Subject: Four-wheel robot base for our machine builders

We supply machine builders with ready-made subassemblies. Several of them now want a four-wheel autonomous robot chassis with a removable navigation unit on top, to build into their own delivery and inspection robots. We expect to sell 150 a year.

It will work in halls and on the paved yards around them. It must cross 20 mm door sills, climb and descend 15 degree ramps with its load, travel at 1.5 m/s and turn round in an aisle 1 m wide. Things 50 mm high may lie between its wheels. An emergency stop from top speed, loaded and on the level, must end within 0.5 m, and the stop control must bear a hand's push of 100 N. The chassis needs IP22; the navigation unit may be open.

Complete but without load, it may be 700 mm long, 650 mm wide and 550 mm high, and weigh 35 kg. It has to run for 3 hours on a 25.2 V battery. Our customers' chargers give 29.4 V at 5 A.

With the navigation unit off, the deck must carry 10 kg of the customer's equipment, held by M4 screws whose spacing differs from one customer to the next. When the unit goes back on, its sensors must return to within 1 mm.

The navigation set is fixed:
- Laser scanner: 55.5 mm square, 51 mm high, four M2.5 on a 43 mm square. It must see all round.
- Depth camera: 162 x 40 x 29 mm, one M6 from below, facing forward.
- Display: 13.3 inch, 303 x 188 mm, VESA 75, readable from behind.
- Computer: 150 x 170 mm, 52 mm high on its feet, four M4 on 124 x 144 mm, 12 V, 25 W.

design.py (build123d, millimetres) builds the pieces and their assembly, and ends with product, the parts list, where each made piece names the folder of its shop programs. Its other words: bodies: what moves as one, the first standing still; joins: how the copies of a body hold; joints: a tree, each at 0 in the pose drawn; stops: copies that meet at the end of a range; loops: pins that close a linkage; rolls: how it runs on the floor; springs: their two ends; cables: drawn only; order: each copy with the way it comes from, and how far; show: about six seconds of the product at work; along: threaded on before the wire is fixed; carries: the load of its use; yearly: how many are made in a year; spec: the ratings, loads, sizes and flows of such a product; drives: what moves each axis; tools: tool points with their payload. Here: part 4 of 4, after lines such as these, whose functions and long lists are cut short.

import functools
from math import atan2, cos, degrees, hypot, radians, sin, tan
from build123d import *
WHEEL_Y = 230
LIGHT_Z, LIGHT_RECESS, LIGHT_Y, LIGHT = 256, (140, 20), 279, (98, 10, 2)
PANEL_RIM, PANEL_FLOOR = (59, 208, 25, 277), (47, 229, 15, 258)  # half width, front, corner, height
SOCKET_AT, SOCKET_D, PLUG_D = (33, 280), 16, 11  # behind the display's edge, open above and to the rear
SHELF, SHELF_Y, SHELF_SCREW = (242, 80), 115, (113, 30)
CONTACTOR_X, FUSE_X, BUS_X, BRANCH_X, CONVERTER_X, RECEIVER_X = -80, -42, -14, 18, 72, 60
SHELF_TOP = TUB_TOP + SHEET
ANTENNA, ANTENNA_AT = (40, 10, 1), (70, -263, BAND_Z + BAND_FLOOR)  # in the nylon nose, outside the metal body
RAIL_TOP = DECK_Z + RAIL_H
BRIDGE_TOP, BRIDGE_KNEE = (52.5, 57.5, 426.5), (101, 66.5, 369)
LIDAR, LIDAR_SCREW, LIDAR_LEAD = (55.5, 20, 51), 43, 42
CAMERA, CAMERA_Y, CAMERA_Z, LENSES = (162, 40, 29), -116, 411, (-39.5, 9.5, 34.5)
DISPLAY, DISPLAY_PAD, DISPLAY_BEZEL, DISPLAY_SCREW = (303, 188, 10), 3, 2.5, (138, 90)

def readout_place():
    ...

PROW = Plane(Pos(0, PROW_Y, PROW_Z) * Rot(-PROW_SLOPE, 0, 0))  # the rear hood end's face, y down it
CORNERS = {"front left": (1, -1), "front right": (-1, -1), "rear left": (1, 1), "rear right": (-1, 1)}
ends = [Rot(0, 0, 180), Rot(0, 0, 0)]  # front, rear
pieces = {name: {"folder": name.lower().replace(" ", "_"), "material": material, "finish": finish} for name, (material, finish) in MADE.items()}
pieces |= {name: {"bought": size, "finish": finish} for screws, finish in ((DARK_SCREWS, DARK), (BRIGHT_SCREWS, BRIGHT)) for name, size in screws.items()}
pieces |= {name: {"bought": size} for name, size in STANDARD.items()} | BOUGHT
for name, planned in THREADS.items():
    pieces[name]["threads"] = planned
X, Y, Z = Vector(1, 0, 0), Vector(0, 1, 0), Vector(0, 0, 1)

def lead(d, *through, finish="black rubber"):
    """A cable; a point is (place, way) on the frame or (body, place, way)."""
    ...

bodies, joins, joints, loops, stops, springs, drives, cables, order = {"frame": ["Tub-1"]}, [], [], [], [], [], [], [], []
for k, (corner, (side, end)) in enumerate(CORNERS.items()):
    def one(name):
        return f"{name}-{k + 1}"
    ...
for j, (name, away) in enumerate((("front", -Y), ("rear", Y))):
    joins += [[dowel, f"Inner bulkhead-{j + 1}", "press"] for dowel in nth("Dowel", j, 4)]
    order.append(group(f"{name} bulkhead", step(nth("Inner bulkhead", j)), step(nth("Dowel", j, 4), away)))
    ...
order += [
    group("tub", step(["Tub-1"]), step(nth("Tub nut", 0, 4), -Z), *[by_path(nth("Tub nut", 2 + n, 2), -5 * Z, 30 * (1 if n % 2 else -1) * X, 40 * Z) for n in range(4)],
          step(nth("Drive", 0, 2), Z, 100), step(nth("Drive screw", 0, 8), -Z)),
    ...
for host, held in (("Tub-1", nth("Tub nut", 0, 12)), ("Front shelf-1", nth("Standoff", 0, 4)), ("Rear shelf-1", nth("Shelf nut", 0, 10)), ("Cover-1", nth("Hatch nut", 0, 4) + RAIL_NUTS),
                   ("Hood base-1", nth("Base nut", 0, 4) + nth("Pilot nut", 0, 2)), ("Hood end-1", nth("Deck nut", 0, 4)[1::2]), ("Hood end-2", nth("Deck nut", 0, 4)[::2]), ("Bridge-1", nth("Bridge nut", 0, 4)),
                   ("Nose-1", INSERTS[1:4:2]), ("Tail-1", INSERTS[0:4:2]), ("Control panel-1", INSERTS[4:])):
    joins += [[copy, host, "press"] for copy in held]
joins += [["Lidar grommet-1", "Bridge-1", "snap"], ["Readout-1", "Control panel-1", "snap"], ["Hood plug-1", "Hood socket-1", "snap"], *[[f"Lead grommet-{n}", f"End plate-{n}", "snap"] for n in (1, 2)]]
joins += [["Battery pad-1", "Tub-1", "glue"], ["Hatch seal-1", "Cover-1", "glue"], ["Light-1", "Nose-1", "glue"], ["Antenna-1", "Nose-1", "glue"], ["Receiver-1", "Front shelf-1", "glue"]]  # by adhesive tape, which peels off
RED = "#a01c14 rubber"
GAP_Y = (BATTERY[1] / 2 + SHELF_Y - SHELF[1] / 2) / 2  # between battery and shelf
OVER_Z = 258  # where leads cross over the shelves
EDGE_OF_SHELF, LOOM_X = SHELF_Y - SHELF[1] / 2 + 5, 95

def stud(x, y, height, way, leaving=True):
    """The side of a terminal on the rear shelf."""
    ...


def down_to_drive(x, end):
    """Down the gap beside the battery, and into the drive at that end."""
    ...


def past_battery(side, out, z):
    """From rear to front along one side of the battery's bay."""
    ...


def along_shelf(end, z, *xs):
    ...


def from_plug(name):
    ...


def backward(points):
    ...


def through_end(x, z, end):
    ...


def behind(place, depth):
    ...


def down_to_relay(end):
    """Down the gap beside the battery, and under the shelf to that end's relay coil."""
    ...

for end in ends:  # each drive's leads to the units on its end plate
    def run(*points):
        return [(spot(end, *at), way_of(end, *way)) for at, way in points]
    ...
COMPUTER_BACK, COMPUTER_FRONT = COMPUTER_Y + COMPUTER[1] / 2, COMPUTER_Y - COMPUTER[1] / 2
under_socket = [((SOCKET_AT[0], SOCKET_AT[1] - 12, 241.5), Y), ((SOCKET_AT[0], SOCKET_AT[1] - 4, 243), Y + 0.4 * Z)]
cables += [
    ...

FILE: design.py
    lead(3, stud(CONVERTER_X - 20, 14, 20, Y), *through_end(0, 4, 1), behind(readout_place(), 9)),
    lead(3, stud(CONVERTER_X + 20, 14, 20, -X + Z), ((CONVERTER_X - 12, SHELF_Y + 6, 251), -X), stud(BRANCH_X + 8, 0, 24, X, False), finish=RED),
    lead(4, stud(BRANCH_X - 8, 0, 24, -X + Z), ((BUS_X + 6, SHELF_Y + 20, 254), Y), *through_end(5, -2, 1), *under_socket),
    lead(3, *from_plug("link"), *along_shelf(-1, OVER_Z + 4, -22, -75), *backward(past_battery(-1, 4, OVER_Z + 4)), ((-55, SHELF_Y + 8, OVER_Z + 7), 2 * X + Y), *through_end(0, -6, 1), *under_socket),
    lead(3, *from_plug("light"), ((-40, -SHELF_Y - 26, OVER_Z - 4), X), *through_end(-3, 0, -1), ((0, -WHEEL_Y - 30, LIGHT_Z), -Y), ((0, -LIGHT_Y, LIGHT_Z), -Y)),
    lead(3, *from_plug("radio"), ((20, -SHELF_Y - 25, 246), X), ((RECEIVER_X, -SHELF_Y - 15, SHELF_TOP + 14), -Z)),
    lead(1.5, ((RECEIVER_X, -SHELF_Y - 23, SHELF_TOP + 9), -Y), ((32, -SHELF_Y - 42, 240), 0.4 * Z - X), *through_end(3, 0, -1), ((18, -WHEEL_Y - 12, 244), 0.6 * X - Y), (Vector(ANTENNA_AT) + Vector(-ANTENNA[0] / 3, 0, ANTENNA[2]), X - Z)),
    lead(3, *from_plug("can"), ((-40, -GAP_Y - 12, 246), Y - X), *down_to_drive(-56, -1)),
    lead(3, *backward(down_to_drive(-44, -1)), ((-66, -GAP_Y, 226), -X), *backward(past_battery(-1, 0, 226)), *along_shelf(1, 238, -62, 28), *down_to_drive(50, 1)),
    lead(3, stud(CONTACTOR_X - 13, 0, 30, -X - Y), ((-LOOM_X - 8, SHELF_Y - 28, 244), -Y - 0.3 * Z), *down_to_relay(ends[1])),
    lead(3, *from_plug("brake"), ((10, -SHELF_Y - 22, 250), X), ((80, -SHELF_Y + 8, 246), 0.6 * X + Y), *down_to_relay(ends[0])),
    lead(3, stud(CONVERTER_X - 20, 14, 20, X + Z), ((LOOM_X + 10, SHELF_Y - 5, 254), -Y), *past_battery(1, 14, 246), ((70, -SHELF_Y + 12, OVER_Z), -X - 0.6 * Y), ((-8, -SHELF_Y - 24, OVER_Z - 2), -X), *backward(from_plug("precharge")), finish=RED),
    lead(3, *from_plug("precharge"), ((-12, -SHELF_Y, 246), 0.5 * X + Y), ((16, -GAP_Y - 8, 238), X + 0.6 * Y - 0.6 * Z), *down_to_drive(28, -1), finish=RED),
    lead(5, ((SOCKET_AT[0], SOCKET_AT[1] - 7, PANEL_FLOOR[3] + 6), -Y), ((SOCKET_AT[0], 245, 266), 0.15 * Z - Y), ((SOCKET_AT[0], 208, 282), 0.4 * Z - Y), ((SOCKET_AT[0], 180, 291), 0.2 * Z - Y), ((SOCKET_AT[0], COMPUTER_BACK, 308), -Y)),
    lead(3, ((-15, COMPUTER_BACK, 322), Y), ((-12, 132, 340), Z), ((-8, 116, 368), 0.3 * Z - Y), ((0, 62, 372), -Y), ((0, LIDAR_LEAD + 2, 392), Z), ((0, LIDAR_LEAD, BRIDGE_TOP[2]), Z), ((0, LIDAR[0] / 2, BRIDGE_TOP[2] + 13), -Y)),
    lead(3, ((10, COMPUTER_FRONT, 318), -Y), ((10, -61, 331), Z), ((10, -52, 386), Z), ((10, -74, CAMERA_Z), -Y), ((10, CAMERA_Y + CAMERA[1] / 2, CAMERA_Z), -Y)),
    lead(4, ((55, COMPUTER_BACK, 312), Y), (PROW.from_local_coords((95, 55, -34)), PROW.z_dir), (PROW.from_local_coords((95, 55, DISPLAY_PAD)), PROW.z_dir)),
]

SUSPENSIONS = [f"{corner} suspension" for corner in CORNERS]
product = {
    "name": "Four-wheel autonomous robot chassis",
    "yearly": 150,
    "pieces": pieces, "bodies": bodies, "joins": joins, "joints": joints, "loops": loops, "stops": stops, "springs": springs, "drives": drives, "cables": cables, "order": order,
    "rolls": {"along": -Y, "wheels": [[f"{corner} wheel", f"Tyre-{k + 1}"] for k, corner in enumerate(CORNERS)]},
    "tools": [{"on": "Side rail-1", "at": [0, 0, RAIL_TOP], "payload_kg": 10}],  # all four rails share it
    "carries": [{"on": ["Side rail-1", "Side rail-2", "End rail-1", "End rail-2"], "newtons": 100}],
    "show": [
        {"move": {"roll": 300}, "seconds": 1.2}, {"light": True, "seconds": 0.3},
        {"move": {"roll": 420, SUSPENSIONS[0]: 14}, "seconds": 0.7},
        {"move": {"roll": 540, SUSPENSIONS[0]: 0, SUSPENSIONS[1]: 14}, "seconds": 0.7},
        {"move": {"roll": 880, SUSPENSIONS[1]: 0, SUSPENSIONS[2]: 14}, "seconds": 1},
        {"move": {"roll": 1000, SUSPENSIONS[2]: 0, SUSPENSIONS[3]: 14}, "seconds": 0.7},
        {"move": {"roll": 1120, SUSPENSIONS[3]: 0}, "seconds": 0.7}, {"move": {"roll": 0}, "seconds": 1.7},
    ],
    "spec": {"grams": 29000, "size": [532, 630, 478], "volts": 25.2, "ip": 22, "run_hours": 3, "mates": [["Hood end-2", "VESA 75"]],
             "loads": [{"joint": "front left wheel", "newton_metres": 15}, {"on": "Stop switch-1", "newtons": 100, "way": [0, 0, -1]}]},  # peak torque, and a hand
}
